We rent palletising and machine-tending equipment to factories. We want a six-axis collaborative robot arm on a telescopic lifting column, to move from customer to customer.
Units get bolted down, run hard, unbolted and trucked on, often by people in a hurry.

1. 1,500 a year. A mid-priced product: cost counts, but breakdowns cost us more.
2. Reach 1,300 mm; payload 12.5 kg at the tool face, also at full stretch. The two joints nearest the base turn at 120°/s, the others at 180°/s.
3. Returns to a taught point within 0.1 mm while the column stands still.
4. Every joint makes a full turn each way, unless the arm meets itself first.
5. The column lifts 1,500 N by 700 mm within 10 s, one minute in ten. Lowered, the arm's mounting face is at most 750 mm up. In plan the column fits 250 × 250 mm, leads aside.
6. If power fails, everything holds its load. From rest, the tool sinks 50 mm at most. No single electronic fault may let a joint run away.
7. No cables outside the arm's links.
8. Senses force and torque at the tool in all six directions, to 80 N and 8 N m.
9. Arm IP54; column for dry halls.
10. At most 70 kg. The arm comes off the column whole, and our workshop can change a single joint.
11. Tool face ISO 9409-1-50-4-M6, with an eight-pin M8 socket. The arm also fits our fixed stands: four M8 and two 8 mm dowels on a 170 mm circle. The column bolts to our carts: four M8 at 184 × 152 mm.
12. The arm's control box gives 48 V, 12.5 A (18 A for seconds) and RS-485. The column's gives 24 V, 8.5 A an output, on eight-pin DIN plugs.
13. The maker has machining, sheet metal, electronics and assembly, and regular suppliers of castings, forgings, extrusions, mouldings, rubber, springs and surface treatment.

The designer's answer:

**What full stretch asks of the joints**

1. **Lengths.** Upper arm 612.7 mm, forearm 571.55 mm and last wrist offset 119.85 mm add up to 1,304 mm of reach. The tool face stands another 116.55 mm aside. With the wrist turned the worst way, it is 1,184 + √(119.85² + 116.55²) = 1,351 mm from the shoulder axis.

2. **Torques.** The payload weighs 123 N. At the shoulder it makes 123 × 1.351 = 166 N m, and I estimate 122 N m for the links: 288 N m. At the elbow it is 91 + 44 = 135 N m. At wrist 1 it is 123 × 0.167 = 21 N m, plus about 3 for the wrist.

**A column that is short when down**

3. **Three sections.** Two sections would need 700 mm of stroke plus about 167 mm of overlap, so 867 mm against the 750 allowed. Three sections share the stroke between two stages, 350 mm each. The mounting face then stands 631 mm up on the hard stops and 637 mm at the end switches.

4. **A screw drive for each stage.** One screw for the full stroke would need 49 mm for its gearbox and bearing, 32 for the nut and 700 of travel: 781 mm, too tall again. Two equal drives stand side by side, 73.5 mm apart. Each gear motor turns a Tr16 × 8 screw at 300 rpm, or 40 mm/s. Together they lift 700 mm in 8.8 s. Force: 4.5 N m × 2π / 0.008 m × 0.62 = 2,190 N. So steep a screw can run back, so each motor has a brake spring.

5. **The plate between the drives.** The lower drive lifts a 15 mm plate that carries the upper one. Their offset puts 1,500 × 0.0735 = 110 N m into it. Three arms pass that to the middle tube through six M6 screws. These must hold by grip, so picked shims fill the gaps and the screws don't pull the wall in.

6. **Sliders.** The tubes are 163, 146 and 129 mm square extrusions on 32 acetal sliders. The moving tubes reach down past the drives, which keeps the slider rows 167 and 178 mm apart at full height. The lower screw pushes 37 mm off the middle, which adds 1,600 × 0.037 = 59 N m with the arm over the far corner. Each row of the lower stage then carries about (288 + 59) × √2 / 0.167 = 2.9 kN. Two rows at friction 0.15 cost 0.88 kN. With 0.7 kN of weight, the drive lifts 1.6 kN; on dry sliders (0.3) it is about 2.7 kN, over its 2.19 kN rating at 10% duty.

**Six joints from three modules**

7. **Strain wave gears, 101:1.** A planetary gear with 3 arcminutes of play would let the tool move 0.0009 × 1,351 = 1.2 mm, twelve times the target. Each gear comes with a crossed roller bearing, which takes the tilting load.

| Joint | Needs | Motor × 101 × 0.72 | Controller's peak | Gear's repeated peak |
|---|---|---|---|---|
| Base, shoulder (Ø150) | 288 N m | 4.15 → 300 | 330 | 433 |
| Elbow (Ø117) | 135 | 1.9 → 138 | 150 | 204 |
| Wrists (Ø90) | 24 | 0.5 → 36 | 54 | 82 |

The base lifts nothing, but takes the shoulder's module so that there are three sizes to stock, not four.

8. **Wires through the middle.** Each motor shaft is hollow, with a cable tube of 18, 14 or 12 mm in it. Eight fine-stranded wires, three of them for each power pole, run from joint to joint, lie loose inside each, and twist as it turns; four go on through the last joint to the tool. Two turns in all need no slip rings.

9. **Pin brakes.** A sprung pin rises into a star on the motor shaft when a 3 W solenoid lets go. The star slips between friction rings at 4.5 N m in the large joints, or 4.5 × 101 / 0.72 = 630 N m at the output. That is twice the load, and below the gear's 841 N m momentary limit. The price is free travel before an arm of the star meets the pin.

10. **Two encoders, two controllers.** One ring reads the motor, the other the output through the cable tube. Each has its own controller, and either can stop the joint.

**Links that come apart in a workshop**

11. **V-clamps.** The large and medium connections have two clamp halves and two M4 screws over sixteen teeth. One wider tooth fixes the angle. On a wrist, a neck as deep as the elbow's 15 mm would leave Ø60, inside the gear's Ø68 output. So the wrists use a sleeve with eight radial M3 screws.

12. **Bonded link tubes.** The upper tube is Ø108 × 3 and the forearm Ø86 × 2.5, in 6063, bonded to turned 6061 flares. A cast upper link at the housings' 4 mm wall would weigh a third more over the same length, and need a 400 mm core.

13. **Force sensing.** A 7075 disc behind the tool flange has three spokes with two strain gauge bridges each: six signals for six directions.

**Making 1,500 sets a year**

- Housings and elbow bend: A356, gravity die cast. Their rooms are wider than the flange openings, so they need sand cores. Seats are machined afterwards.
- Column and push tubes: extruded with their screw channels, so no long holes are drilled; then sawn, milled and tapped where needed.
- Bottom, intermediate and robot plates: milled 6061. Foot, flares and tool parts: turned, then milled.
- Caps: PC-ABS, moulded, with drafted walls. Sliders: moulded acetal.
- Brake stars: laser cut from hard spring strip. Arm shims and bearing retainers: laser cut sheet. Slider shims: die cut PET foil.
- Bought: gears, frameless motors, bearings, seals, encoders, solenoids, gear motors, lead screws, switches, connectors and fasteners.

**Assembly and service**

1. Build both column drives on the intermediate plate; add bottom plate, rails and wiring.
2. Lower the inner and middle tubes over them with their shimmed sliders. Shim the plate's arms and screw the middle tube to them, while the screws can still be reached. Then lower the outer tube; fit rims and robot plate.
3. Build each joint aside: motor and gear from the output end, then brake, encoders and board from the cap end.
4. Bolt on the foot, with its O-ring held in the groove by a few spots of glue, and silicone sealant under the heads of its four screws. Add joints and links outward, plugging in the wires at each step.
5. Fit the tool end, then close the caps.

To take the arm off, undo four M8 screws in the foot's open pockets. A bar across the foot holds the base joint's wires, so they leave with the arm. To change a joint, take off its cap, unplug its board, cut the cable ties, peel back the rubber bands and open its connections. In the elbow and wrists the wires' plug is too big for the cable tube, so its contacts must be taken out first.

**Check against the brief**

Two changes named in this table are still missing from the model below, and both hold up its release: more arms on the brake stars, and a longer shoulder unless the buyer can do without the angles it would free.

| Need | Verdict |
|---|---|
| 1. Volume, price | Processes suit 1,500 a year; not costed. How long gears, sliders and twisting wires last, run hard and trucked about, isn't shown: to be worked out and tested |
| 2. Reach | Met: 1,304 mm |
| 2. Payload | 288 of 300 and 135 of 138 N m. The link weights are estimates and the margins thin, so to be tested |
| 2. Speed | Motors are wound for it. A shoulder lift at full load and speed takes about 18 A, so only for seconds. That leaves nothing for the other joints, so the speed they can share must be worked out, then tested |
| 3. Repeatability | To be tested |
| 4. Turning | Missed at the shoulder: its joint turns ±360°, but with the upper arm straight down the elbow bend meets the column. Met by the others: ±360°, elbow ±165°, where the arm meets itself. The folded forearm can strike the column too, so the joints' paired controllers share their angles over the RS-485 line, and either one in a joint stops the arm 100 mm short of the column, to leave room for a hand, or at once if the angles fail to arrive; to be tested. The upper tube, 176 mm out and 54 in radius, passes the 200 mm plate under the foot by only 22 mm, and with the base turned 45° it strikes the plate's corner, 141 mm out, so 100 mm for a hand costs the shoulder most angles below level as well. Only a much longer shoulder would clear it: can the buyer do without those angles? |
| 5. Lift | 700 mm in 8.8 s plus ramps. A centred 1,500 N leaves 690 N for friction and the column's own weight: to be tested. Missed if 1,500 N comes with the full tilt of a stretched arm, whose friction alone takes 880 N; the arm with its payload needs only 1.6 kN in all. More force at this speed would take over 8.5 A: will the buyer ever load it so? |
| 5. Size | Met: 637 mm lowered; 204 × 200 mm in plan |
| 6. Holding | Missed by my estimate. Free travel at shoulder, elbow and wrist 1 adds up to 21 + 15 + 3 = 39 mm, and the stars slip as they stop the fall: 288 / (630 − 288) × 21 = 18 mm at the shoulder and some 16 at the elbow, so 73 mm. They need more arms, which leaves the pin less time to rise between them; how many is to be worked out and tested. In the column, 1,500 N turns a screw back with up to 1,500 × 0.008 / 2π = 1.9 N m; what the brake springs hold isn't shown, and must be had from the motor's maker |
| 6. Single fault | Two controllers a joint; to be tested |
| 7. Cables | Met on the links |
| 8. Force sensing | To be tested. A full payload weighs 123 N, so each sensor is calibrated to 210 N, which leaves 80 N to sense on top of it. The spokes stand 20.5 mm behind the tool face, where these 203 N add 4.2 N m to the 8, so each is calibrated to 13 N m as well |
| 9. IP54 | Seals, gaskets and bands at the joints. Under the foot, bare faces would let water creep in, and a flat gasket would make the arm stand less stiffly. So a 1.5 mm O-ring lies in a groove 1.2 mm deep, and the foot still stands on metal. The ring runs outside the four screws. Their heads stand on bare metal in open pockets and would let water in too, so silicone sealant goes under them each time the foot is bolted on; to be tested |
| 10. Mass | Met: 54 kg budgeted; my sum of parts comes nearer 60 |
| 10. Service | Met, though elbow and wrists need a plug taken apart |
| 11, 12. Interfaces | Met: four M6 on 50 mm and the M8 socket; four M8 and two 8 mm dowels on 170 mm; four M8 at 184 × 152 mm; 48 V and RS-485 at the foot; two eight-pin DIN leads |

Weak spots still open: shoulder and elbow have only 2 to 4% of continuous torque in hand at full stretch, so fast moves there use the peak rating. The links' weights must be summed part by part before release; over 12 N m more at the shoulder, or 3 at the elbow, calls for a stronger motor. With dry sliders and a stretched arm, the column's lower drive falls short: either the grease is shown to last, or the sliders need a plastic whose dry friction stays below 0.23, as a stronger gear motor would take over 8.5 A. The arm's supply cable still needs a chain beside the column, yet to be chosen; I provide only threads for its brackets.

design.py (build123d, millimetres) builds the pieces and their assembly, and ends with product, the parts list, where each made piece names the folder of its shop programs. Its other words: bodies: what moves as one, the first standing still; joins: how the copies of a body hold; joints: a tree, each at 0 in the pose drawn; stops: copies that meet at the end of a range; couples: gears, screws, belts and cables; followers: pushed along until they touch; springs: their two ends; order: each copy with the way it comes from, and how far; show: about six seconds of the product at work; stands: false if it is held, hung or bolted down; mounted: what a wall, door or bench holds; carries: the load of its use; yearly: how many are made in a year; spec: the ratings, loads, sizes and flows of such a product; drives: what moves each axis; tools: tool points with their payload; harnesses: wires and cables with their ends, holds and runs, cut to length. Part 1 of 4:

FILE: design.py
"""Six-axis collaborative arm, 1,300 mm reach, on a three-section lifting column."""
import math
from collections import defaultdict
from types import SimpleNamespace

from build123d import *


# ---------------------------------------------------------------- axes and pose
SHOULDER_HEIGHT, SHOULDER_OFFSET = 180.7, 176
UPPER_ARM, ELBOW_OFFSET, FOREARM = 612.7, 137, 571.55
WRIST_1_OFFSET, WRIST_2_OFFSET, TOOL_OFFSET = 135.15, 119.85, 116.55
TURN, RATIO, STROKE = 360, 101, 350  # each joint each way; gear ratio; each stage of the column
OVERRUN = 3  # from where an end switch stops a stage to its hard stop
TRAVEL = STROKE + 2 * OVERRUN
LIFT_FORCE, LIFT_RATED, LIFT_PEAK = 1500, 2200, 2800  # N: the column's rating, and what its motors' 4.5 and 5.8 N m give on the screws
ELBOW_FOLD = 165  # the elbow's module turns 360 each way like the others; its range is given to where the wrist reaches the shoulder
POSE = {"lower lift": 113, "upper lift": 70, "base": 0, "shoulder": 43.5, "elbow": -103, "wrist 1": -116, "wrist 2": -90, "wrist 3": 90}

# ---------------------------------------------------------------- threads and screws (ISO 261, 273, 4762)
# All screws but those of the caps go in with thread locker; those of gears and clamps are class 12.9.
# The large clamps' screws are tightened to 4.5 N m (7 kN, 260 MPa at most beside the heads), which keeps a seam shut to 800 N m; the medium ones to 3 N m.
PITCH = {3: 0.5, 4: 0.7, 5: 0.8, 6: 1, 8: 1.25, 10: 1.5}
CORE = {3: 2.5, 4: 3.3, 5: 4.2, 6: 5, 8: 6.8, 10: 8.5}
CLEAR = {3: 3.4, 4: 4.5, 5: 5.5, 6: 6.6, 8: 9, 10: 11}
KEY = {3: 2.5, 4: 3, 5: 4, 6: 5, 8: 6, 10: 8}
SUNK_HEAD = 2.24  # ISO 10642 head over thread
LEAD_IN = 0.4
FIT = 0.02  # off the radius of a shaft that slides in or is bonded
TIGHT = 0.005  # on the radius of a ground journal, k5, and off that of a bearing's seat, M6
WAVE_STRIP, SQUEEZE = 0.4, 0.2  # a wave washer's strip; how much higher than its room a spring washer is drawn
KEY_PIN, KEY_LONG, KEY_OUT, KEYWAY = 3, 5, 1, (3.04, 1.1)  # a radial pin that stands out into a keyway clocks each stator and each tube end

# ---------------------------------------------------------------- joint modules
# A module's origin is where its axis and its branch cross: the cap toward +z, the output toward -z, the branch along +x.
RIM_SLOPE, CROTCH, GASKET, GASKET_FOAM = 19, 3, 1.3, 2
CAP_WALL, CAP_DRAFT, CAP_CROWN, BEADS = 2.2, 2, 1, ((1.6, 3), (0.4, 4.5))  # the rim's bead and the step above it: out, high
CAP_NOTCH, CAP_FLOOR = 6.6, 2.2
PAD_WIDE, PAD_OUT, PAD_TOP = 18, 0.8, 44  # raised pad over the solenoid on the wrist caps
CAP_RIB, CAP_RIB_ANGLE = (2.4, 0.6), 180  # beside it a thin rib runs from a screw's notch down to the bead
SEAM, SLIDE_RING, BAND_WALL, BAND_STRETCH, BAND_LIP = 1, 0.8, 1.5, 0.3, 0.7
V_ANGLE, TOOTHED_LIP, HOLLOW_LIP = 30, 1.5, 3.5
NECK_ROOT = 1  # the radius in both corners of the neck behind a flange with hollows
TEETH, TOOTH_HIGH, TOOTH_VEE, ODD_VEE, TOOTH_PROUD = 16, 1.8, 2.3, 2.8, 0.02  # the teeth seat on their flanks, without play; the wider one fixes the angle
CLAMP_WIDE, CLAMP_GAP, CLAMP_ROOM, CLAMP_SCREW, CLAMP_POCKET, CLAMP_FILLET = 12, 2.5, 0.6, 4, 8, 0.5
RADIAL_SCREWS, RADIAL_SINK, RADIAL_LENGTH, RADIAL_THREAD = 8, 0.2, 10, 6.5  # M3, at the wrist connections
RIB, BOSS_WALL, BRAKE_BOSS, STATOR_STEP, DECK_THREAD = 8, 4, 26, 1.5, 7.5
LEAD_SLOT, LEAD_SUNK, HOLLOW_FROM = (15, 13, 3), 2, 0.6  # the motor's leads lie so far under the deck; the branch is cored from this share of the radius on
GUARD, GUARD_LEGS, GUARD_SCREWS, GUARD_SLOT, GUARD_TIES = (29, 23, 1.5), 8, (11, -5), (3, 5), (5, 10)  # places are across, and above the deck
CARRIER, SEAL_WIDE, SEAL_DEEP, BEARING_WIDE, PRELOAD, BEARING_STEP, BEARING_ROOF = 5, 4, 5, 7, 1, 2, 2
RETAINER, RETAINER_LAP, RETAINER_RIM, RETAINER_SCREWS, SHORT_THREAD = 1, 1.5, 7.5, 4, 6  # radii from the bearing's outside
TUBE_BEARING, TUBE_FLAT, HUB_HIGH, HUB_LIP, HUB_SETTING = 4, 0.3, 4.5, 1, 0.7
STAR, SPACER_TOP, SPACER_WALL, DRIVE_WASHER, BRAKE_RING, BRAKE_WIDE, BRAKE_FLAT = 2, 0.5, 1.7, 0.8, 0.5, 5, 0.8
STAR_ARM, STAR_KNEE, STAR_FILLET = (8, 4.5, 2), 0.7, 6  # an arm's width at the hub, at that share of its length, and at the tip
BRAKE_SHIM, DISC_CONE, CLIP_ROOM, SET_SCREW, KEY_HOLE = 0.3, 0.2, 5.3, 8, 3
STAR_AT = SPACER_TOP + DRIVE_WASHER + BRAKE_RING
PIN_SHANK = 5.94  # ground, to slide in its reamed bore
PIN, PIN_LONG, PIN_HEAD, PIN_HEAD_HIGH, PIN_STROKE, PIN_SPRING, PIN_SPRING_WIRE, PIN_SPRING_LONG = 6, 16, 10, 2.5, 2.5, 5.4, 0.4, 8
PIN_TOP, PIN_WELL = STAR_AT - 0.5, (11, 1.5)  # released, the head sinks into a well in the deck
SOLENOID, SOLENOID_FOOT, SOLENOID_HOLES, SOLENOID_AT, ROD = (11, 12, 20), 1.5, 18, 9, 2
RING_HIGH, RING_WIDE, HEAD, AIR_GAP = 2, 3, (4, 6, 1.5), 0.5
BOARD, BOARD_RIM, BOARD_NOTCH, SOLENOID_NOTCH = 1.6, 4, 26, 14
SOCKET_PEGS = {"Nano-Fit 2x4": (3.7, 7.5, 1.7), "Nano-Fit 1x3": (2.5, 5, 1.7), "Mini-Fit 2x3": (4, 8.4, 3)}  # ahead of a socket's middle, apart, across
BUS_PLUG = "Nano-Fit 2x4"
GUIDE_BORE, GUIDE_BARB, GUIDE_WALL, GUIDE_TIP, GUIDE_SLIT = 7.6, 0.7, 1.5, 2.5, 1.2
BUSH_WALL, BUSH_LONG, BUSH_BELL, BUSH_GRIP = 0.7, 4, 2, 0.045
PILLAR, PILLAR_PILOT, PILLAR_SPIGOT, PILLAR_RIB, POST_NOTCH = 6, (4.5, 1.4), (4, 8), 10, 8  # pilot and spigot: across, long
BRIDGE_X, BRIDGE_SHELF, BRIDGE_SCREWS, BRIDGE_GRIP, BRIDGE_BOSS, BRIDGE_ROOM = (-25, 13), 6, (-14, 8.5), 19, 38, 1.5
GAP_PAD, PAD_ROOM = (36, 21, 1), 0.8


def module_size(**sizes):
    """A module's sizes, with the levels that follow from its stack."""
    j = SimpleNamespace(**sizes)
    j.neck_long = j.band / 2 + (HOLLOW_LIP - TOOTHED_LIP) / 2 if j.clamped else 0  # a branch's shoulder to its mating face
    j.mate = j.end - SEAM - j.band + j.neck_long  # the output's mating face
    j.race = j.face + j.spline_high + 1  # underside of the main bearing's outer ring
    j.seat = j.race + j.race_high + j.brim  # the gear's seat in the housing
    j.screw_floor = max(j.race - 1 - (j.seat - j.race), j.mate + j.screw + 0.5)  # under the heads of the output screws
    j.floor = j.seat + j.floor_thick
    j.stack_at = j.seat + CARRIER + 1 + j.coil
    j.stack_top = j.stack_at + j.stack
    j.roof = j.stack_top + j.coil + 2  # the rear bearing begins here
    j.deck = j.roof + BEARING_WIDE + BEARING_ROOF
    j.slot_high = LEAD_SLOT[1] + LEAD_SUNK + LEAD_SLOT[2]
    j.slot_at = j.deck + LEAD_SLOT[2] - j.slot_high / 2
    j.window_x, j.key_at = j.stator_r + BOSS_WALL, j.floor + 5
    j.board = j.deck + j.pillar
    j.rings = j.board - HEAD[2] - AIR_GAP - RING_HIGH
    j.shaft_end = j.rings - HUB_HIGH - 0.5
    j.clip_at = j.shaft_end - j.clip_rim - j.clip
    j.boss = j.deck + j.post  # the cap's bosses stand here
    j.rim = j.rim_high - j.r * math.tan(math.radians(RIM_SLOPE))
    j.cam_r, j.flat_r, j.land_r = j.journal_r + 1, j.journal_r + 0.2, j.journal_r + 2.5
    j.carrier_r = j.stator_r + 1
    j.pin_r = j.stator_r + 5.5
    j.pin_at = j.deck + PIN_TOP - PIN_HEAD_HIGH
    j.star_r = j.pin_r - 2.5
    j.discs_at = j.deck + STAR_AT + STAR + BRAKE_RING + DRIVE_WASHER + BRAKE_SHIM
    j.collar = j.discs_at + j.discs * j.disc + DISC_CONE
    j.set_screw_at = (j.clip_at - j.collar) / 2
    j.out_ring_r, j.motor_ring_r = j.journal_r, j.journal_r + 6.5
    j.collar_r = j.motor_ring_r + RING_WIDE
    j.heads = (j.motor_ring_r + RING_WIDE / 2, -j.out_ring_r - RING_WIDE / 2, j.out_ring_r + RING_WIDE / 2)  # the mean of two opposite heads is blind to a side shift
    j.gear_thread = j.screw_long - (j.seat - j.race) + 1.5
    j.pocket_r = j.r - j.wall - 0.3 - j.pocket / 2
    return j


# "rated" is the motor's continuous torque x 101 x 0.72, and "amps" its rms phase current there; "peak" is the controller's limit. "bears" is the gear's repeated and momentary peak.
# Stretched out with its payload the arm asks 288 N m of the shoulder and 135 of the elbow, both within their ratings.
# The brakes slip at 4.5, 1.85 and 0.8 N m. With the gears' friction that is 630, 260 and 110 N m at the joints: twice the load or so, and three quarters of the momentary peak.
# Caught at full speed, a star gives up 0.36, 0.41 or 0.2 J. Its arm springs by a millimetre at 1,350 MPa or less, and strikes with 1.2 kN at most: 100 MPa at the edge of the pin's bore.
LARGE = module_size(
    name="Large", r=75, end=-82, top=90, rim_high=77.5, cap_round=11, cap_draft=4, band=13, post_r=66, posts=(30, 90, 150, 210, 270, 330), post=52,
    pillar=25, pillars=(45, 122, 162, 240, 288), tie=17,
    clamped=True, lip_r=62, neck_r=58, bore_r=54, throat_r=51.5, clamp_r=68.3, clamp_screw=20, clamp_seat=10, wall=4, end_wall=12, floor_thick=17, pocket=16, pocket_deep=38, window=44, slot_x=34,
    gear=32, bears=(433, 841), gear_r=70, gear_holes_r=64.5, spline_r=55, spline_holes_r=48, pitch_r=40.5, o_ring_r=58, cord=1.5,
    face=-74, spline_high=17, race_high=22, brim=3, screw=5, screw_long=35, gear_screws=12, output_screws=12,
    stator_r=50, gap_r=37.5, rotor_r=31, stack=26, coil=6, torque=4.15, amps=16.5, brake_angle=180, arms=4, disc_r=23.25, disc=0.6, discs=3, disc_force=153, shim_r=21,
    journal_r=15, bearing_r=21, bearing=6806, clip=1.5, clip_r=14.3, clip_rim=2.1, shaft_bore_r=11,
    tube_r=9, tube_bore_r=7.5, tube_seat_r=8.5, tube_bearing_r=11.5, tube_bearing=6703, guide_r=10,
    plugs=dict(J1=(0, 38, 270), J2=(36, 9, 0), J3=(28, -22, 0), J4=(-44, 22, 90)), motor_plug="Mini-Fit 2x3", phase_awg=18, strands=2,
    shunt=1, phase_track=3.8, passes=5.5, free=dict(tube=54, motor=40, brake=32, branch=40),
    rated=300, peak=330, speed=120, grams=dict(flexspline=220, spline=520, cam=420, outer=950, inner=640, stack=520, windings=250, rotor=305, bearing=26))
MEDIUM = module_size(
    name="Medium", r=58.5, end=-63, top=73, rim_high=62, cap_round=11, cap_draft=3, band=13, post_r=50, posts=(45, 135, 225, 315), post=42,
    pillar=23, pillars=(72, 162, 200, 292), tie=8,
    clamped=True, lip_r=47, neck_r=43.5, bore_r=39.5, throat_r=38.5, clamp_r=52.4, clamp_screw=14, clamp_seat=6, wall=3.5, end_wall=10, floor_thick=15, pocket=8, pocket_deep=31, window=32, slot_x=33.5,
    gear=25, bears=(204, 369), gear_r=55, gear_holes_r=50.5, spline_r=42.5, spline_holes_r=35.5, pitch_r=30.5, o_ring_r=46, cord=1.5,
    face=-57, spline_high=12, race_high=18, brim=3, screw=4, screw_long=30, gear_screws=12, output_screws=12,
    stator_r=42.5, gap_r=31.5, rotor_r=25.5, stack=18, coil=5.5, torque=1.9, amps=11.3, brake_angle=180, arms=3, disc_r=19.8, disc=0.5, discs=2, disc_force=110, shim_r=17.5,
    journal_r=12.5, bearing_r=18.5, bearing=6805, clip=1.2, clip_r=11.95, clip_rim=1.7, shaft_bore_r=8.5,
    tube_r=7, tube_bore_r=5, tube_seat_r=6, tube_bearing_r=9, tube_bearing=6701, guide_r=8,
    plugs=dict(J1=(4, 33, 270), J2=(35, 17, 315), J3=(23, -22, 0), J4=(-37, 20, 90)), motor_plug="MR30", phase_awg=16, strands=1,
    shunt=1, phase_track=3, passes=7.5, free=dict(tube=39, motor=37, brake=30, branch=38),
    rated=138, peak=150, speed=180, grams=dict(flexspline=150, spline=270, cam=190, outer=490, inner=330, stack=230, windings=145, rotor=150, bearing=22))
SMALL = module_size(
    name="Small", r=45, end=-53, top=59, rim_high=47.5, cap_round=10, cap_draft=2, band=9, post_r=37, posts=(60, 180, 300), post=35,
    pillar=22, pillars=(105, 205, 320), tie=6,
    clamped=False, lip_r=38.5, neck_r=38.5, bore_r=37, throat_r=37, wall=3, end_wall=6, floor_thick=12, pocket=8, pocket_deep=15, window=30, slot_x=22,
    gear=20, bears=(82, 147), gear_r=42, gear_holes_r=38.5, spline_r=34, spline_holes_r=29, pitch_r=25, o_ring_r=34.5, cord=1,
    face=-50, spline_high=10, race_high=16, brim=2, screw=3, screw_long=25, gear_screws=12, output_screws=8,
    stator_r=30, gap_r=21.5, rotor_r=16.5, stack=10, coil=4.5, torque=0.5, amps=3, brake_angle=150, arms=4, disc_r=18.3, disc=0.5, discs=1, disc_force=110, shim_r=14,
    journal_r=10, bearing_r=16, bearing=6804, clip=1.2, clip_r=9.5, clip_rim=1.5, shaft_bore_r=7,
    tube_r=6, tube_bore_r=4, tube_seat_r=5, tube_bearing_r=7.5, tube_bearing=6700, guide_r=7,
    plugs=dict(J1=(4, 30, 270), J2=(22, 18, 315), J3=(22, -15, 40), J4=(-26, -2, 90), J5=(24.5, 1, 90)), motor_plug="Nano-Fit 1x3", phase_awg=22, strands=1,
    shunt=4, phase_track=1.2, passes=7.2, free=dict(tube=32, motor=22, brake=26, branch=30),
    rated=36, peak=54, speed=180, grams=dict(flexspline=70, spline=120, cam=95, outer=210, inner=170, stack=68, windings=70, rotor=54, bearing=18))

LARGE_BRANCH = SHOULDER_OFFSET + LARGE.mate - LARGE.neck_long
MEDIUM_BRANCH = 63
SMALL_BRANCH, LONG_BRANCH = WRIST_2_OFFSET + SMALL.mate, WRIST_1_OFFSET + SMALL.mate
BEND = ELBOW_OFFSET + MEDIUM.mate - MEDIUM.neck_long  # centre-line radius of the elbow bend

# ---------------------------------------------------------------- link tubes
UPPER_TUBE = SimpleNamespace(r=54, wall=3)
FORE_TUBE = SimpleNamespace(r=43, wall=2.5)
LAP, END_WALL, BOND_GAP, BORING, LAP_PIN_AT, LAP_SLOT = 25, 3, 0.1, 0.4, 2.5, 4.5  # bonded spigots of the tube ends, and what the tubes are bored out by for them
SHOULDER_FLARE, ELBOW_FLARE, FOREARM_FLARE, WRIST_FLARE = 34, 18, 28, 16  # mating face to the tube

# ---------------------------------------------------------------- foot
FOOT_R, FOOT_SKIRT, FOOT_NECK, FOOT_ROOM_R, FOOT_ROOF = 95, 17, 4, 70, 7
FOOT_MATE = SHOULDER_HEIGHT + LARGE.mate
FOOT_SEAL = SimpleNamespace(o_ring_r=92, cord=1.5)  # outside the bolts, and in a groove, so that the foot stands on metal
FOOT_BOLTS_R, FOOT_SEAT, POCKET_R, POCKET_ANGLE = 85, 24, 7, 55  # four M8 on a 170 circle
SCALLOP_R, SCALLOP_AT, SCALLOP_ANGLE, SCALLOP_DEEP = 21, 65, 22, 20
DOWEL, DOWEL_LONG, CABLE_HOLE, CABLE_AT, ARM_CABLE, EARTH_R, EARTH_THREAD = 8, 16, 12, 9, 8.4, 79, 6
ANCHOR_AT, ANCHOR_SPACER, ANCHOR_THREAD = 76.5, 5, 11  # the arm cable's clip, under a scallop's ceiling
TIE_BAR, TIE_BAR_AT, TIE_BAR_WAIST, TIE_BAR_THREAD = (12, 2), 22, 2, 7.5
P_CLIP_D, P_CLIP_W, P_CLIP_T, P_CLIP_LINER, P_CLIP_BEND, P_CLIP_HOLE = 8, 12, 0.8, 1.5, 1.5, 5.3
P_CLIP_HX, P_CLIP_END, P_CLIP_RUN, P_CLIP_ARC, P_CLIP_WIDE = 12.5, 18.5, 4.7, 281, 14.4

# ---------------------------------------------------------------- tool end, from the tool face up; the face is ISO 9409-1-50-4-M6
TOOL_BOSS_R, TOOL_BOSS, TOOL_RECESS_R, TOOL_RECESS, TOOL_HOLES_R, TOOL_PIN, TOOL_THREAD = 31.5, 6.5, 15.75, 6, 25, 6, 8
TOOL_CONE, TOOL_RIM, TOOL_GAP, TOOL_SINK = 11, 16, 0.5, 7.6  # the five holes in the face are countersunk
TOOL_SEAL, PILOT_R, PILOT = (35, 38.5, 1.5), 6, 3
SENSOR_AT, SENSOR, SENSOR_R, SENSOR_HUB_R, SENSOR_RING_R, SPOKE, SPOKES = 17, 7, 39, 16, 27, 7, 3
SENSOR_SCREWS, HUB_SCREWS_R, HUB_THREAD, RING_SCREWS_R, LEDGE, TOOL_PILLAR, TOOL_POSTS = 6, 11, 6.5, 32, 6, 6, (30, 150, 270)
TOOL_MATE = TOOL_OFFSET + SMALL.mate
LEDGE_TOP = SENSOR_AT + SENSOR + LEDGE
SENSOR_PIN, SENSOR_PIN_LONG, HUB_PINS_R, SPOKE_FILLET, SENSOR_PLAY = 4, 10, 12, 2.5, 0.1  # three dowels in the hub and two in the ring, between the spokes
GAUGE, GAUGES_R, GAUGE_HOLE, GAUGE_HOLE_ASIDE, GAUGE_PLUGS_R, GAUGE_PLUG_ASIDE = (5, 5, 0.3), 20.5, 8, 2.5, 25.5, (32, -32, -32)
TOOL_BUS_ANGLE, TOOL_TIE_R, TOOL_PLUG_R = 330, 9, 28.5
SOCKET_AT, SOCKET_ANGLE, SOCKET_FACE, SOCKET_FLAT = 45, 90, 44, 12

# ---------------------------------------------------------------- column
# The moving tubes reach down past the drives, so that their rows of sliders stand 167 and 178 apart at full stroke.
# With the arm stretched over a corner the lower drive then lifts 1,430 N in all on greased sliders (friction 0.15), and 2,170 N on dry ones (0.3): they need no new grease.
GROOVE, GROOVE_DEEP, SKIRT_GAP = 36, 2.5, 2
OUTER = SimpleNamespace(half=81.5, bevel=5, long=556, channel=72, screw=10, corner=94.5, pads=43, wall=5)
MIDDLE = SimpleNamespace(half=73, bevel=15, long=565, channel=61, screw=6, corner=82.3, pads=35, wall=5)
INNER = SimpleNamespace(half=64.5, bevel=15, long=602, channel=50.5, screw=8, corner=64, pads=None, wall=4)
BOTTOM_PLATE, ANCHORS, PLATE_CORNER, SIDE_HOLES = (204, 180, 15), (92, 76), 4, (48, 86)
MIDDLE_PLATE, PLATE_HALF, PLATE_BEVEL, PLATE_EDGE, PLATE_BAY, PLATE_FILLET, MOTOR_SLOT_ANGLE = 15, 56, 24, 44.5, (20, 8), 4.5, -55  # it lies inside the inner tube
ARM, ARM_SLOT, ARM_ANGLES, ARM_SCREWS, ARM_THREAD, ARM_DRILLED = 28, 32, (0, 180, 270), 16, 10, 12  # its arms reach the middle tube through slots
ARM_SCREW, ARM_SCREW_LONG = 6, 14  # class 10.9, tightened to 11 N m: their grip carries the moment between the two drives into the tube
ARM_SHIM, ARM_SHIM_HIGH, ARM_LEAD = 0.6, 25, 1  # each arm's shim is picked from 0.2 to 1 to fill its gap
ROBOT_PLATE, ROBOT_PLATE_HOLES, EDGE_HOLES, EDGE_THREAD = (200, 200, 12), 86, (-90, -45, 0), 7
RIM, RIM_WALL, RIM_OUT, RIM_PLAY = 9, 2.2, 0.6, 0.5
PEG, PEG_BARBS, PEG_GRIP = 10, (-6, -3), 0.5  # the rims' pegs: length, and their barbs' heights and interference
STUD, STUD_AT = (7, 11), 20
SLIDER, SLIDER_LEAD, GREASE_POCKET, LOW_STUD_AT, STUD_DEEP, STUD_LONG = (26, 26, 3), 0.8, (8, 4, 0.8), 14, 5.5, 4.9  # on the thinnest shim a stud still ends inside its wall
SHIM, SLIDER_GRIP = 0.5, 0.02  # each shim is picked from foils of 0.2 to 0.8 to suit the tightest place of its stroke, where the slider just presses on the next tube
CHAIN_HOLES_X, CHAIN_HOLES, CHAIN_THREAD = 64, (30, 70, 110), 5  # M5 for a cable chain's bracket, below the outer tube's top
OUTLET, OUTLET_NOTCH, OUTLET_SCREWS, LEADS, LEAD_AT, LEAD_NECK, LEAD_LONG = (55, 27, 2.5), (36, 23), 46, 19, 13, 12, 148
GEARBOX_R, GEARBOX, GEARBOX_BOSS, GEARBOX_HOLES_R, GEARBOX_HOLES = 24, 28, (17, 40), 18, (30, 150, 270)
MOTOR_AT, MOTOR_R, MOTOR_LONG, MOTOR_SOCKET, SOCKET_MOUTH = 47, 26, 125, (-31.5, -36, 16), (7.2, 13.2, 7)
SPINDLE_AT, SPINDLE_R, LEAD, JOURNAL_R, COLLAR_R, THRUST_AT, THRUST, NUT_AT = 26, 8, 8, 6, 11, 33, 9, 49
NUT_FLANGE, NUT_R, NUT, NUT_SCREWS = (38, 8), 12.5, 32, 27
NUT_FLOAT, NUT_PLAY, SHOULDER_SCREW = 0.8, 0.2, (6, 9.5, 10, 4.5)  # each nut floats sideways and lengthwise on four screws: shoulder, thread's length, head across and high
PUSH_TUBE, PUSH_BORE, PUSH_THREAD = 36, 27, 15
RAIL, RAIL_AT, RAIL_SCREWS, RAIL_GRIP, RAIL_THREAD = (16, 10, 510), (-4, 51), 8, 4, 9
RAIL_TIES, TIE_GROOVE, LEAD_GROOVE, LEAD_GROOVE_AT = (30, 90, 150, 265, 380), (10, 1.2), 4.5, -30
TAIL_R, STEADY_WIDE, STEADY_PLAY = 4, 16, 0.15
CHEEK, CHEEK_AT, CHEEK_SCREWS = (230, 92, 1.5), 160, (15, 115, 215)
SWITCH, SWITCH_LUG, SWITCH_SCREWS, TIE_MOUNT = (22, 9, 14), (3, 21), (10, 17), (16, 10, 4.5)
BUTTON, BUTTON_OUT, BUTTON_TRAVEL, BUTTON_TRIP, STRIKER, STRIKER_AT, STRIKER_IN = 6, 7, 5, 1, (4, 16), -7, 6
DECK_CLOSED = BOTTOM_PLATE[2] + NUT_AT + NUT_FLANGE[1] + MIDDLE_PLATE
SKIRT = DECK_CLOSED - BOTTOM_PLATE[2] - SKIRT_GAP  # the middle tube's length under the intermediate plate's top
TOP_CLOSED = DECK_CLOSED - SKIRT + INNER.long
PUSH_LONG = TOP_CLOSED - DECK_CLOSED - NUT_AT - NUT_FLANGE[1]
BUTTON_AT = SPINDLE_AT + STRIKER_AT - RAIL_AT[0] - RAIL[0] / 2
STRIKER_LOW, SWITCH_OFF = NUT_AT + NUT_FLANGE[1] / 2, STRIKER[0] / 2 + BUTTON_OUT - BUTTON_TRIP - OVERRUN
SWITCHES = (Pos(RAIL[0] / 2, 0, STRIKER_LOW - SWITCH_OFF), Pos(RAIL[0] / 2, 0, STRIKER_LOW + TRAVEL + SWITCH_OFF) * Rot(180, 0, 0))  # on the rail
THRUST_BALL_BEARING_BORE = 12  # bore of the shaft washer
THRUST_BALL_BEARING_OD = 26  # outside diameter of the housing washer
THRUST_BALL_BEARING_H = 9  # height
THRUST_BALL_BEARING_HB = 13  # bore of the housing washer, clear of the shaft
THRUST_BALL_BEARING_R = 0.3  # smallest corner radius of the washers
THRUST_BALL_BEARING_BALL = 4.762  # ball diameter
THRUST_BALL_BEARING_N = 11  # balls

UP, DOWN = (Align.CENTER, Align.CENTER, Align.MIN), (Align.CENTER, Align.CENTER, Align.MAX)
FLIP = Rot(180, 0, 0)


# ================================================================ shared features
def tan(angle):
    return math.tan(math.radians(angle))


def polar(r, angle):
    return r * math.cos(math.radians(angle)), r * math.sin(math.radians(angle))


def circle_of(r, count, start=0):
    return [polar(r, start + k * 360 / count) for k in range(count)]


def square_of(x, y=None, about=(0, 0)):
    return [(about[0] + i * x, about[1] + k * (y or x)) for i, k in ((1, 1), (-1, 1), (-1, -1), (1, -1))]


def radial(r, angle, z):
    """A place on a round face, with +z outward."""
    return Rot(0, 0, angle) * Pos(r, 0, z) * Rot(0, 90, 0)


def chamfered(corners):
    """An outline (r, z) in which each corner that has a third number is broken by so much."""
    out = []
    for k, (r, z, *size) in enumerate(corners):
        for other in (corners[k - 1], corners[(k + 1) % len(corners)]) if size else ():
            share = size[0] / math.dist((r, z), other[:2])
            out.append((r + (other[0] - r) * share, z + (other[1] - z) * share))
        out += [] if size else [(r, z)]
    return out


def half_section(corners, frame=Location()):
    """The half section (r, z) of something round about the z axis of frame."""
    with BuildSketch(Plane(frame * Plane.XZ.location)) as sketch:
        Polygon(*chamfered(corners), align=None)
    return sketch.sketch


def tapped(d, deep):
    """A blind thread, drilled three pitches deeper, at each current location."""
    Cylinder(d / 2, deep, align=DOWN, mode=Mode.SUBTRACT)
    Cylinder(CORE[d] / 2, deep + 3 * PITCH[d], align=DOWN, mode=Mode.SUBTRACT)


def countersunk(d, deep):
    Cylinder(CLEAR[d] / 2, deep, align=DOWN, mode=Mode.SUBTRACT)
    Cone(0, SUNK_HEAD * d / 2, SUNK_HEAD * d / 2, align=DOWN, mode=Mode.SUBTRACT)


def make_turned(corners):
    with BuildPart() as piece:
        revolve(half_section(corners), Axis.Z)
    return piece.part


def make_ring(inner, outer, high):
    with BuildPart() as ring:
        Cylinder(outer, high, align=UP)
        Hole(inner)
    return ring.part


# ================================================================ connections
# A connection's frame lies on its mating face, with +z from the hollow flange or sleeve toward the toothed flange or spigot.
def branch_frame(j, branch):
    return Plane((branch + j.neck_long, 0, 0), x_dir=(0, 0, 1), z_dir=(1, 0, 0)).location


def hollow_lip(j):
    """Neck and V-lip of a flange with hollows, from the shoulder to the face."""
    return [(j.neck_r, -j.neck_long), (j.neck_r, -HOLLOW_LIP - (j.lip_r - j.neck_r) * tan(V_ANGLE)), (j.lip_r, -HOLLOW_LIP), (j.lip_r, 0)]


def hollow_flange(j, frame):
    """The solid half section of a flange with hollows, from inside its shoulder on."""
    with BuildSketch(Plane(frame * Plane.XZ.location)) as sketch:
        Polygon((0, -j.neck_long - 1), (j.lip_r, -j.neck_long - 1), (j.lip_r, -j.neck_long), *hollow_lip(j), (0, 0), align=None)
        fillet([sketch.vertices().sort_by_distance((*corner, 0))[0] for corner in hollow_lip(j)[:2]], NECK_ROOT)
    return sketch.sketch


def toothed_lip(j):
    """V-lip of a toothed flange from the face to the neck, or the end of a wrist spigot."""
    if not j.clamped:
        return [(j.lip_r - FIT, 0, LEAD_IN)]
    return [(j.lip_r, 0), (j.lip_r, TOOTHED_LIP), (j.neck_r, TOOTHED_LIP + (j.lip_r - j.neck_r) * tan(V_ANGLE))]


def sleeve(j):
    """The sleeve of a wrist connection, from its shoulder round to its bore."""
    return [(j.r - BAND_WALL, 0), (j.r - BAND_WALL, j.band), (j.lip_r, j.band, LEAD_IN), (j.lip_r, 0), (j.bore_r, 0)]


def vees(j, proud=0):
    """Radial prisms with 30 degree flanks under the mating face; the first is wider."""
    with BuildPart() as prisms:
        for k in range(TEETH):
            deep = (TOOTH_VEE if k else ODD_VEE) + proud
            with BuildSketch(Plane(Rot(0, 0, k * 360 / TEETH) * Plane.YZ.offset(j.throat_r - 1).location)):
                Polygon((0, -deep), (deep / tan(V_ANGLE), 0), (-deep / tan(V_ANGLE), 0), align=None)
            extrude(amount=j.lip_r - j.throat_r + 2)
    return prisms.part


def teeth(j):
    with BuildPart() as crown:
        revolve(half_section([(j.bore_r, -TOOTH_HIGH), (j.lip_r, -TOOTH_HIGH), (j.lip_r, 0), (j.bore_r, 0)]), Axis.Z)
        add(vees(j, TOOTH_PROUD), mode=Mode.INTERSECT)
    return crown.part


def radial_places(j, r):
    """The screws of a wrist connection, at radius r, each with +z outward."""
    return [Rot(0, 0, (k + 0.5) * 360 / RADIAL_SCREWS) * Pos(r, 0, j.band / 2) * Rot(0, 90, 0) for k in range(RADIAL_SCREWS)]


def receive(j, frame):
    """Cuts the hollows of a clamped flange, or the countersunk holes of a sleeve."""
    if j.clamped:
        add(frame * vees(j), mode=Mode.SUBTRACT)
        return
    with Locations([frame * place for place in radial_places(j, j.r - BAND_WALL)]):
        Cylinder(CLEAR[3] / 2, j.r - j.lip_r, align=DOWN, mode=Mode.SUBTRACT)
        Cone(0, SUNK_HEAD * 1.5 + RADIAL_SINK, SUNK_HEAD * 1.5 + RADIAL_SINK, align=DOWN, mode=Mode.SUBTRACT)


def engage(j, frame):
    """Adds the teeth of a clamped flange, or cuts the threads of a spigot."""
    if j.clamped:
        add(frame * teeth(j))
        return
    with Locations([frame * place for place in radial_places(j, j.lip_r)]):
        tapped(3, RADIAL_THREAD)


def clamp_section(j):
    inner, root, outer, half = j.neck_r + CLAMP_ROOM, j.lip_r + CLAMP_ROOM, j.r - BAND_WALL, CLAMP_WIDE / 2
    flank = lambda r: (TOOTHED_LIP + HOLLOW_LIP) / 2 + (j.lip_r - r) * tan(V_ANGLE)
    return [(inner, -half), (outer, -half), (outer, half), (inner, half), (inner, flank(inner)), (root, flank(root)), (root, -flank(root)), (inner, -flank(inner))]


def clamp_thread(j):
    return j.clamp_screw - j.clamp_seat + 0.5


def clamp_pockets(j):
    """Room for the screws' heads, open outward and rounded at the seats."""
    with BuildPart() as rooms:
        with BuildSketch(Plane.XZ.offset(-j.clamp_seat)):
            with GridLocations(j.clamp_r + j.r, 0, 2, 1):
                SlotCenterToCenter(j.r - j.clamp_r, CLAMP_POCKET)
        extrude(amount=-j.r)
        fillet(rooms.edges().group_by(Axis.Y)[0], CLAMP_FILLET)
    return rooms.part


def make_clamp_half(j, threaded):
    """Half of a V-clamp; two tangential screws draw the plain half onto the threaded one."""
    with BuildPart() as half:
        revolve(half_section(clamp_section(j)), Axis.Z)
        split(bisect_by=Plane.XZ.offset(-CLAMP_GAP / 2), keep=Keep.BOTTOM)
        with Locations([Pos(x, CLAMP_GAP / 2, 0) * Rot(90, 0, 0) for x in (-j.clamp_r, j.clamp_r)]):
            if threaded:
                tapped(CLAMP_SCREW, clamp_thread(j))
            else:
                Cylinder(CLEAR[CLAMP_SCREW] / 2, j.clamp_seat, align=DOWN, mode=Mode.SUBTRACT)
        if not threaded:
            add(clamp_pockets(j), mode=Mode.SUBTRACT)
    return half.part


def band_section(j):
    """As moulded: narrower than its seat, and longer than its gap by the lip that presses on the slide ring or the shoulder."""
    inner, high = j.r - BAND_WALL - BAND_STRETCH, j.band + BAND_LIP
    return [(inner, 0), (j.r, 0, LEAD_IN), (j.r, high, BAND_LIP + 0.1), (inner, high)]


def make_band(j):
    return make_turned(band_section(j))


def make_slide_ring(j):
    return make_ring(j.neck_r + 0.2, j.r - 0.2, SLIDE_RING)


# ================================================================ housings and caps
def rim_frame(j, up=0):
    return Pos(0, 0, j.rim) * Rot(0, -RIM_SLOPE, 0) * Pos(0, 0, up)


def brake_frame(j):
    return Rot(0, 0, j.brake_angle) * Pos(j.pin_r, 0, 0)


def housing_body(j, branch, stock=0, inset=0):
    """The T-shaped outside, or the room that lies inset inside it: the branch flows into the barrel round both crotches."""
    reach, r = j.r + CROTCH, j.r - inset
    with BuildPart() as body:
        with BuildSketch(Plane.XZ):
            Rectangle(reach, 2 * reach, align=(Align.MIN, Align.CENTER))
            with Locations((reach, reach), (reach, -reach)):
                Circle(reach, mode=Mode.SUBTRACT)
        extrude(amount=r, both=True)
        with BuildSketch():
            Circle(r)
            Rectangle(r, 2 * r, align=(Align.MAX, Align.CENTER), mode=Mode.INTERSECT)
        extrude(amount=reach, both=True)
        for side, far in ((1, j.top), (-1, j.end - stock)):
            with BuildSketch(Plane.XY.offset(side * reach)):
                Circle(r)
                Rectangle(r, 2 * r, align=(Align.MIN, Align.CENTER), mode=Mode.INTERSECT)
            revolve(axis=Axis((reach, 0, side * reach), (0, -side, 0)), revolution_arc=90)
            with BuildSketch(Plane.XY.offset(side * reach)):
                Circle(r)
            extrude(amount=far - side * reach)
        with BuildSketch(Plane.YZ.offset(reach)):
            Circle(r)
        extrude(amount=branch + stock - reach)
        split(bisect_by=Plane(rim_frame(j, stock)), keep=Keep.BOTTOM)
    return body.part


def branch_hollow(j, branch):
    """The cored room between the barrel and the branch's flange, and the window from it to the cap's room"""
    low, high = window_ends(j)
    with BuildPart() as hollow:
        add(housing_body(j, branch, inset=j.wall))
        split(bisect_by=Plane.YZ.offset(HOLLOW_FROM * j.r))
        split(bisect_by=Plane.YZ.offset(branch - j.end_wall), keep=Keep.BOTTOM)
        with BuildSketch(Plane.YZ.offset(HOLLOW_FROM * j.r)):
            Circle(j.throat_r)
        extrude(amount=branch + j.band - HOLLOW_FROM * j.r)
        Cylinder(j.r, 4 * j.r, rotation=(0, 0, 180), mode=Mode.SUBTRACT)
        with BuildSketch(Plane.YZ.offset(j.window_x)):
            with Locations((0, (low + high) / 2)):
                SlotCenterToCenter(high - low, j.window, rotation=90)
        extrude(amount=j.r + 1 - j.window_x)
    return hollow.part


def housing_bores(j):
    """The seats of gear, seal carrier, stator and rear bearing, from the output end up."""
    step, top = j.stator_r - STATOR_STEP, j.deck - BEARING_ROOF
    return [(j.gear_r + LEAD_IN, j.end), (j.gear_r, j.end + LEAD_IN), (j.gear_r, j.seat), (j.carrier_r, j.seat, LEAD_IN), (j.carrier_r, j.seat + CARRIER),
            (j.stator_r, j.seat + CARRIER, 0.3), (j.stator_r, j.stack_top), (step, j.stack_top), (step, j.roof), (j.bearing_r - TIGHT, j.roof, LEAD_IN),
            (j.bearing_r - TIGHT, top), (j.bearing_r - BEARING_STEP, top), (j.bearing_r - BEARING_STEP, j.deck + 3)]


def pocket_arcs(j):
    """From and to, in degrees, of the pockets round the motor, between the ribs, the window and the bosses of brake and heat bridge"""
    bosses = {0: j.window + 2 * BOSS_WALL, j.brake_angle: BRAKE_BOSS, **({270: BRIDGE_BOSS} if j.clamped else {})}
    ribs = sorted({**dict.fromkeys(j.posts, RIB), **dict.fromkeys(j.pillars, PILLAR_RIB), **bosses}.items())
    clear = lambda wide: round(math.degrees(math.asin((wide + j.pocket) / 2 / j.pocket_r)))
    arcs = [(a + clear(first), a + (b - a) % 360 - clear(second)) for (a, first), (b, second) in zip(ribs, ribs[1:] + ribs[:1])]
    return [(start, end) for start, end in arcs if end > start + 5]


def pockets(j):
    with BuildPart() as rooms:
        with BuildSketch(Plane.XY.offset(j.deck)):
            for start, end in pocket_arcs(j):
                SlotArc(Edge.make_three_point_arc(*[polar(j.pocket_r, a) for a in (start, (start + end) / 2, end)]), j.pocket)
        extrude(amount=j.pocket_deep, dir=(0, 0, -1))
    return rooms.part


def window_ends(j):
    """Heights of the two centres of the window that leads the wires from the branch"""
    return j.floor + 1 + j.window / 2, j.bore_r - 3 - j.window / 2


def pillar_places(j):
    return [polar(j.post_r, a) for a in j.pillars]


def bridge_screws(j):
    return [(x, -math.sqrt((j.star_r + 5) ** 2 - x ** 2)) for x in BRIDGE_SCREWS if j.clamped]


def deck_threads(j):
    return [polar(j.post_r, a) for a in j.posts] + [tuple((brake_frame(j) * Pos(0, y)).position)[:2] for y in (-SOLENOID_HOLES / 2, SOLENOID_HOLES / 2)] + bridge_screws(j)


def window_place(j, y, z):
    """On the window's floor, with +z toward the branch and y along the joint's axis."""
    return Plane.YZ.offset(j.window_x).location * Pos(y, z)


def guard_screws(j):
    return [window_place(j, side * GUARD_SCREWS[0], j.deck + GUARD_SCREWS[1]) for side in (1, -1)]


def retainer_holes(j):
    return circle_of(j.bearing_r + RETAINER_SCREWS, 3, 60)


def gear_holes(j):
    return circle_of(j.gear_holes_r, j.gear_screws, 180 / j.gear_screws)


def spline_holes(j):
    return circle_of(j.spline_holes_r, j.output_screws)


def make_housing(j, branch):
    """A cored gravity die casting; its seats and flanges are machined."""
    frame = branch_frame(j, branch)
    with BuildPart() as housing:
        add(housing_body(j, branch))
        revolve(hollow_flange(j, frame) if j.clamped else half_section(sleeve(j)[:-1], frame), Axis.X)
        with Locations((0, 0, j.deck)):  # room under the cap
            Cylinder(j.r - j.wall, j.top, align=UP, rotation=(0, 0, 180), mode=Mode.SUBTRACT)
        add(pockets(j), mode=Mode.SUBTRACT)
        add(branch_hollow(j, branch), mode=Mode.SUBTRACT)
        revolve(half_section([(0, j.end), *housing_bores(j), (0, j.deck + 3)]), Axis.Z, mode=Mode.SUBTRACT)
        receive(j, frame)
        with Locations([Pos(x, y, j.seat) * FLIP for x, y in gear_holes(j)]):
            tapped(j.screw, j.gear_thread)
        with Locations([(x, y, j.deck) for x, y in deck_threads(j)]):
            tapped(3, DECK_THREAD)
        with Locations([(x, y, j.deck) for x, y in pillar_places(j)]):
            Cylinder(PILLAR_SPIGOT[0] / 2, PILLAR_SPIGOT[1] + 1, align=DOWN, mode=Mode.SUBTRACT)
        with Locations(guard_screws(j) + [Pos(x, y, j.roof) * FLIP for x, y in retainer_holes(j)]):
            tapped(3, SHORT_THREAD)
        with Locations(brake_frame(j) * Pos(0, 0, j.deck)):  # well and bore for the brake pin and its spring
            Cylinder(PIN_WELL[0] / 2, PIN_WELL[1], align=DOWN, mode=Mode.SUBTRACT)
            Cylinder(PIN / 2, j.deck - j.pin_at + PIN_LONG + PIN_SPRING_LONG, align=DOWN, mode=Mode.SUBTRACT)
        with BuildSketch(window_place(j, 0, j.slot_at)):  # open through the deck: the motor's plug goes straight up it, ahead of the stator
            RectangleRounded(LEAD_SLOT[0], j.slot_high, LEAD_SLOT[2])
        extrude(amount=j.slot_x - j.window_x, mode=Mode.SUBTRACT)
        with Locations(window_place(j, 0, j.key_at)):
            Cylinder(KEY_PIN / 2, BOSS_WALL + 1, align=DOWN, mode=Mode.SUBTRACT)
    return housing.part


def cap_notches(j, inset=0):
    """Notches for the screws, or their bosses inside."""
    with BuildPart() as notches:
        with BuildSketch(Plane.XY.offset(j.boss + CAP_FLOOR - inset)):
            with Locations([Rot(0, 0, a) * Pos(j.post_r + 6, 0) for a in j.posts]):
                SlotCenterToCenter(12, CAP_NOTCH + 1.6 * inset)
        extrude(amount=j.top - j.boss, taper=-CAP_DRAFT)
    return notches.part

def cap_dome(j, inset=0):
    """The cap's drafted wall, round edge and crowned top, or the room that lies inset inside them."""
    low = 2 * j.rim - j.rim_high - 1
    edge = (j.r - inset - (j.top - low) * tan(j.cap_draft), j.top - CAP_CROWN - inset)
    with BuildPart() as dome:
        with BuildSketch(Plane.XZ) as section:
            with BuildLine():
                Polyline((0, j.top - inset), (0, low), (j.r - inset, low), edge)
                TangentArc((0, j.top - inset), edge, tangent=(1, 0))
            make_face()
            fillet(section.vertices().sort_by_distance((*edge, 0))[0], j.cap_round - inset)
        revolve(axis=Axis.Z)
        if not j.clamped:
            out, arc = j.r + PAD_OUT - inset, math.degrees((PAD_WIDE - 2 * inset) / j.r)
            pad = [(j.post_r, low), (out, low), (out - (PAD_TOP - low) * tan(CAP_DRAFT), PAD_TOP - inset), (j.post_r, PAD_TOP + 4 - inset)]
            revolve(half_section(pad, Rot(0, 0, j.brake_angle - arc / 2)), Axis.Z, arc)
        if not j.clamped and not inset:
            out, arc, top = j.r + CAP_RIB[1], math.degrees(CAP_RIB[0] / j.r), j.boss + CAP_FLOOR - 0.5
            rib = [(j.post_r, low), (out, low), (out - (top - low) * tan(CAP_DRAFT), top - 1), (out - 3, top), (j.post_r, top)]
            revolve(half_section(rib, Rot(0, 0, CAP_RIB_ANGLE - arc / 2)), Axis.Z, arc)
        add(cap_notches(j, inset), mode=Mode.SUBTRACT)
    return dome.part


def cap_bead(j, out, high):
    low = 2 * j.rim - j.rim_high - 1
    with BuildPart() as bead:
        with Locations((0, 0, low)):
            Cone(j.r + out, j.r + out - (j.top - low) * tan(1), j.top - low, align=UP)
        split(bisect_by=Plane(rim_frame(j, GASKET + high)), keep=Keep.BOTTOM)
        add(cap_notches(j), mode=Mode.SUBTRACT)
    return bead.part


def cap_outside(j):
    with BuildPart() as outside:
        add(cap_dome(j))
        for out, high in BEADS:
            add(cap_bead(j, out, high))
        split(bisect_by=Plane(rim_frame(j, GASKET)))
    return outside.part


def make_cap(j):
    with BuildPart() as cap:
        add(cap_outside(j))
        add(cap_dome(j, CAP_WALL), mode=Mode.SUBTRACT)
        with Locations([(*polar(j.post_r, a), j.boss) for a in j.posts]):
            Cylinder(CLEAR[3] / 2, CAP_FLOOR, align=UP, mode=Mode.SUBTRACT)
    return cap.part


def make_gasket(j):
    stretch = 1 / math.cos(math.radians(RIM_SLOPE))
    with BuildPart() as gasket:
        with BuildSketch():
            Ellipse((j.r + 0.3) * stretch, j.r + 0.3)
            Ellipse((j.r - j.wall) * stretch, j.r - j.wall, mode=Mode.SUBTRACT)
        extrude(amount=GASKET_FOAM)  # closed-cell foam, squeezed by a third
    return gasket.part


# ================================================================ inside a module
def output_flange_section(j):
    bed, neck = j.face - BEARING_WIDE - PRELOAD, j.neck_r - FIT * (not j.clamped)
    return [(j.tube_seat_r, j.mate), *[(r, z + j.mate, *rest) for r, z, *rest in toothed_lip(j)], (neck, j.face + 2, 0.2), (j.spline_r, j.face + 2, 0.3),
            (j.spline_r, j.face), (j.bearing_r + FIT / 2, j.face, LEAD_IN), (j.bearing_r + FIT / 2, bed), (j.tube_seat_r, bed, 0.2)]


def make_output_flange(j):
    with BuildPart() as flange:
        revolve(half_section(output_flange_section(j)), Axis.Z)
        with Locations([(x, y, j.screw_floor) for x, y in spline_holes(j)]):
            Cylinder(CLEAR[j.screw] / 2, j.face - j.screw_floor, align=UP, mode=Mode.SUBTRACT)
            Cylinder(head_of(j.screw) / 2 + 0.25, j.screw_floor - j.mate, align=DOWN, mode=Mode.SUBTRACT)
        engage(j, Pos(0, 0, j.mate))
    return flange.part


def cable_tube_section(j):
    bed, neck, top = j.face - BEARING_WIDE - PRELOAD, j.shaft_end - TUBE_BEARING - 1, j.rings + RING_HIGH - HUB_LIP - HUB_SETTING
    pressed, sliding = j.tube_seat_r + FIT, j.tube_seat_r - TIGHT
    return [(j.tube_bore_r, j.mate, 0.5), (pressed, j.mate, 0.3), (pressed, bed), (j.tube_r, bed), (j.tube_r, neck), (sliding, neck), (sliding, top, 0.3), (j.tube_bore_r, top)]


def make_cable_tube(j):
    """The output encoder's shaft: pressed into the flange up to its shoulder, and carried at its top by a ball bearing in the motor shaft."""
    with BuildPart() as tube:
        revolve(half_section(cable_tube_section(j)), Axis.Z)
        with Locations((0, j.tube_seat_r - TUBE_FLAT + 1, j.rings - HUB_HIGH)):  # flat for the hub's set screw
            Box(2 * j.tube_r, 2, 2 * HUB_HIGH, align=UP, mode=Mode.SUBTRACT)
    return tube.part


def motor_shaft_section(j):
    low, high, cam_top, rotor_at = j.face - BEARING_WIDE, j.shaft_end, j.face + j.spline_high, j.stack_at - 2
    seat, slide, mouth, rear = j.journal_r + TIGHT, j.journal_r - FIT / 2, j.tube_bearing_r - TIGHT, j.roof + BEARING_WIDE
    return [(j.shaft_bore_r, low), (seat, low, LEAD_IN), (seat, j.face), (j.cam_r - FIT, j.face, 0.3), (j.cam_r - FIT, cam_top), (j.land_r, cam_top, 0.8),
            (j.land_r, rotor_at - 1.5), (j.rotor_r + 1.5, rotor_at - 1.5), (j.rotor_r + 1.5, rotor_at), (j.rotor_r - FIT, rotor_at), (j.rotor_r - FIT, j.stack_top + 2, LEAD_IN),
            (j.journal_r + 1.5, j.stack_top + 2), (j.journal_r + 1.5, j.roof), (seat, j.roof), (seat, rear), (slide, rear), (slide, j.clip_at - 0.1), (j.clip_r, j.clip_at - 0.1),
            (j.clip_r, j.clip_at + j.clip), (slide, j.clip_at + j.clip), (slide, high, LEAD_IN), (mouth, high, 0.3), (mouth, high - TUBE_BEARING), (j.shaft_bore_r, high - TUBE_BEARING)]


def make_motor_shaft(j):
    with BuildPart() as shaft:
        revolve(half_section(motor_shaft_section(j)), Axis.Z)
        with Locations([(0, side * (j.flat_r + 1), j.face) for side in (1, -1)]):  # two flats drive the wave generator
            Box(2 * j.cam_r, 2, j.spline_high - 1, align=UP, mode=Mode.SUBTRACT)
        with Locations([(0, side * (j.journal_r - BRAKE_FLAT + 1), j.deck) for side in (1, -1)]):  # two more drive the brake's washers and the collar
            Box(2 * j.journal_r, 2, j.pillar, align=UP, mode=Mode.SUBTRACT)
    return shaft.part


def seal_carrier_section(j):
    seat = j.land_r + SEAL_DEEP
    return [(seat, 0, LEAD_IN), (j.carrier_r + FIT, 0), (j.carrier_r + FIT, CARRIER, 0.3), (seat - 2.5, CARRIER), (seat - 2.5, SEAL_WIDE), (seat, SEAL_WIDE)]


def make_seal_carrier(j):
    return make_turned(seal_carrier_section(j))


def make_bearing_retainer(j):
    """Holds the rear bearing's outer ring against its shoulder."""
    with BuildPart() as retainer:
        add(make_ring(j.bearing_r - RETAINER_LAP, j.bearing_r + RETAINER_RIM, RETAINER))
        with Locations(retainer_holes(j)):
            Hole(CLEAR[3] / 2)
    return retainer.part


def brake_spacer_section(j):
    inner, outer, high = j.journal_r + 0.05, j.journal_r + SPACER_WALL, BEARING_ROOF + SPACER_TOP
    return [(inner, 0), (outer, 0), (outer, high), (inner, high)]


def make_brake_spacer(j):
    """The brake stands on the rear bearing's inner ring, and its springs clamp that ring on the shaft."""
    return make_turned(brake_spacer_section(j))


def make_brake_star(j):
    """Hard spring strip, 52 HRC. Its arms are light, and tapered for even stress: each is the leaf spring that takes the blow of the pin."""
    hub = j.journal_r + BRAKE_WIDE
    flank = [(r, wide / 2) for r, wide in zip((hub - 1, hub + STAR_KNEE * (j.star_r - hub), j.star_r), STAR_ARM)]
    with BuildPart() as star:
        with BuildSketch() as outline:
            Circle(hub)
            with PolarLocations(0, j.arms):
                Polygon(*[(r, -y) for r, y in flank], *flank[::-1], align=None)
            fillet([v for v in outline.vertices() if abs(math.hypot(v.X, v.Y) - hub) < FIT], STAR_FILLET)
            Circle(j.journal_r + 0.15, mode=Mode.SUBTRACT)
        extrude(amount=STAR)
    return star.part


def make_drive_washer(j):
    with BuildPart() as washer:
        with BuildSketch():
            Circle(j.journal_r + BRAKE_WIDE)
        extrude(amount=DRIVE_WASHER)
        with BuildSketch():
            Circle(j.journal_r + 0.15)
            Rectangle(3 * j.journal_r, 2 * (j.journal_r - BRAKE_FLAT + 0.1), mode=Mode.INTERSECT)
        extrude(amount=DRIVE_WASHER, mode=Mode.SUBTRACT)
    return washer.part


def collar_holes(j):
    """Its set screw, and the hole through which a key reaches the encoder hub's."""
    return radial(j.collar_r, 90, j.set_screw_at), radial(j.collar_r, 270, j.rings - HUB_HIGH / 2 - j.collar)


def brake_collar_section(j):
    ring, seat, room = j.rings - j.collar, j.clip_at - j.collar, j.journal_r + CLIP_ROOM
    return [(j.journal_r, 0, 0.3), (j.collar_r, 0), (j.collar_r, ring), (j.motor_ring_r - FIT, ring), (j.motor_ring_r - FIT, ring + 1.5, 0.3),
            (room, ring + 1.5), (room, seat), (j.journal_r, seat)]


def make_brake_collar(j):
    """Carries the motor's encoder ring. The ground journal centres it, and the brake's springs hold it against the circlip; a shim under them sets the slip torque."""
    with BuildPart() as collar:
        revolve(half_section(brake_collar_section(j)), Axis.Z)
        for where, d in zip(collar_holes(j), (3, KEY_HOLE)):
            with Locations(where):
                Cylinder(d / 2, j.collar_r, align=DOWN, mode=Mode.SUBTRACT)
    return collar.part


def hub_screw(r):
    return radial(r, 90, -HUB_HIGH / 2)


def encoder_hub_section(j):
    outer, bore, lip = j.out_ring_r + RING_WIDE, j.tube_seat_r + FIT / 2, RING_HIGH - HUB_LIP
    return [(bore, -HUB_HIGH, 0.3), (outer, -HUB_HIGH), (outer, 0), (j.out_ring_r - FIT, 0), (j.out_ring_r - FIT, RING_HIGH, 0.3),
            (j.tube_bore_r, RING_HIGH, 0.6), (j.tube_bore_r, lip), (bore, lip)]


def make_encoder_hub(j):
    """It slides on the cable tube: a gauge across the board's pillars sets the ring's air gap, and a set screw holds it there."""
    with BuildPart() as hub:
        revolve(half_section(encoder_hub_section(j)), Axis.Z)
        with Locations(hub_screw(0)):
            Cylinder(1.5, j.collar_r, align=UP, mode=Mode.SUBTRACT)
    return hub.part


def brake_pin_section():
    return [(0, -PIN_LONG), (PIN_SHANK / 2, -PIN_LONG, 0.3), (PIN_SHANK / 2, 0), (PIN_HEAD / 2, 0), (PIN_HEAD / 2, PIN_HEAD_HIGH, 0.3), (0, PIN_HEAD_HIGH)]


def make_brake_pin():
    """The solenoid's rod only pushes on its head."""
    return make_turned(brake_pin_section())


def make_pin_spring():
    return make_ring(PIN_SPRING / 2 - PIN_SPRING_WIRE, PIN_SPRING / 2, PIN_SPRING_LONG)


def make_wire_guard():
    """Stands between the brake star and the wires, astride the motor's leads; these and the bus are tied to its two bridges."""
    wide, high, thick = GUARD
    with BuildPart() as guard:
        with BuildSketch():
            with Locations((0, high / 2 - GUARD_LEGS)):
                RectangleRounded(wide, high, 2)
            with Locations((0, -LEAD_SUNK - LEAD_SLOT[1] / 2)):
                RectangleRounded(*LEAD_SLOT, mode=Mode.SUBTRACT)
            with Locations([(side * GUARD_SCREWS[0], GUARD_SCREWS[1]) for side in (1, -1)]):
                Circle(1.6, mode=Mode.SUBTRACT)
            with Locations((0, GUARD_TIES[1])), GridLocations(2 * GUARD_TIES[0], 0, 3, 1):
                RectangleRounded(*GUARD_SLOT, 1, mode=Mode.SUBTRACT)
        extrude(amount=thick)
    return guard.part


def pillar_section(j):
    spigot, pilot, top = PILLAR_SPIGOT[0] / 2 + 0.015, PILLAR_PILOT[0] / 2 - FIT, j.pillar + PILLAR_PILOT[1]
    return [(0, -PILLAR_SPIGOT[1]), (spigot, -PILLAR_SPIGOT[1], LEAD_IN), (spigot, 0), (PILLAR / 2, 0), (PILLAR / 2, j.pillar), (pilot, j.pillar), (pilot, top, 0.3), (0, top)]


def make_board_pillar(j):
    """Pressed into a reamed hole in the deck; its pilot locates the board with the encoders' heads. Nothing of the cap bears on it."""
    with BuildPart() as pillar:
        revolve(half_section(pillar_section(j)), Axis.Z)
        with Locations((0, 0, j.pillar + PILLAR_PILOT[1])):
            tapped(3, DECK_THREAD)
    return pillar.part


def post_notches(j):
    """The cap's posts pass through these without touching."""
    with BuildSketch() as notches:
        with Locations([Rot(0, 0, a) * Pos(j.post_r + POST_NOTCH / 2, 0) for a in j.posts]):
            SlotCenterToCenter(POST_NOTCH, POST_NOTCH)
    return notches.sketch


def bridge_outline(j):
    with BuildSketch() as outline:
        Circle(j.r - j.wall - LEAD_IN)
        with Locations((BRIDGE_X[0], 0)):
            Rectangle(BRIDGE_X[1] - BRIDGE_X[0], j.r, align=(Align.MIN, Align.MAX), mode=Mode.INTERSECT)
        Rectangle(2 * j.r, 2 * (j.collar_r + BRIDGE_ROOM), mode=Mode.SUBTRACT)
        add(post_notches(j), mode=Mode.SUBTRACT)
    return outline.sketch


def make_heat_bridge(j):
    """Its shelf reaches over the brake star to a gap pad under the inverter; its foot is screwed to the deck, on thermal paste. At rated torque the transistors run 40 K over the housing at most, 60 K stalled."""
    high = j.pillar - PAD_ROOM
    with BuildPart() as bridge:
        extrude(bridge_outline(j), high, dir=(0, 0, 1))
        Cylinder(j.star_r + BRIDGE_ROOM, high - BRIDGE_SHELF, align=UP, mode=Mode.SUBTRACT)
        with Locations([(x, y, high) for x, y in bridge_screws(j)]):
            CounterBoreHole(CLEAR[3] / 2, head_of(3) / 2 + 0.25, high - BRIDGE_GRIP)
    return bridge.part


def drive_board_blank(j):
    with BuildPart() as board:
        with BuildSketch():
            Circle(j.post_r + BOARD_RIM)
            with Locations((j.star_r, 0)):  # the wires from the branch come up here
                RectangleRounded(j.r, BOARD_NOTCH, 3, align=(Align.MIN, Align.CENTER), mode=Mode.SUBTRACT)
            with Locations(brake_frame(j) * Pos(-SOLENOID_NOTCH / 2, 0)):
                RectangleRounded(j.r, SOLENOID_NOTCH, 1.5, align=(Align.MIN, Align.CENTER), mode=Mode.SUBTRACT)
            Circle(j.guide_r, mode=Mode.SUBTRACT)  # the bus plug passes here when the board is changed
            add(post_notches(j), mode=Mode.SUBTRACT)
            with Locations(pillar_places(j)):
                Circle(PILLAR_PILOT[0] / 2, mode=Mode.SUBTRACT)
        extrude(amount=BOARD)
    return board.part


def make_drive_board(j):
    with BuildPart() as board:
        add(drive_board_blank(j))
        for (x, y, angle), kind in zip(j.plugs.values(), (BUS_PLUG, BUS_PLUG, j.motor_plug)):
            if kind in SOCKET_PEGS:
                ahead, apart, d = SOCKET_PEGS[kind]
                with Locations(Pos(x, y) * Rot(0, 0, angle) * Pos(ahead, 0)), GridLocations(0, apart, 1, 2):
                    Hole(d / 2)
    return board.part
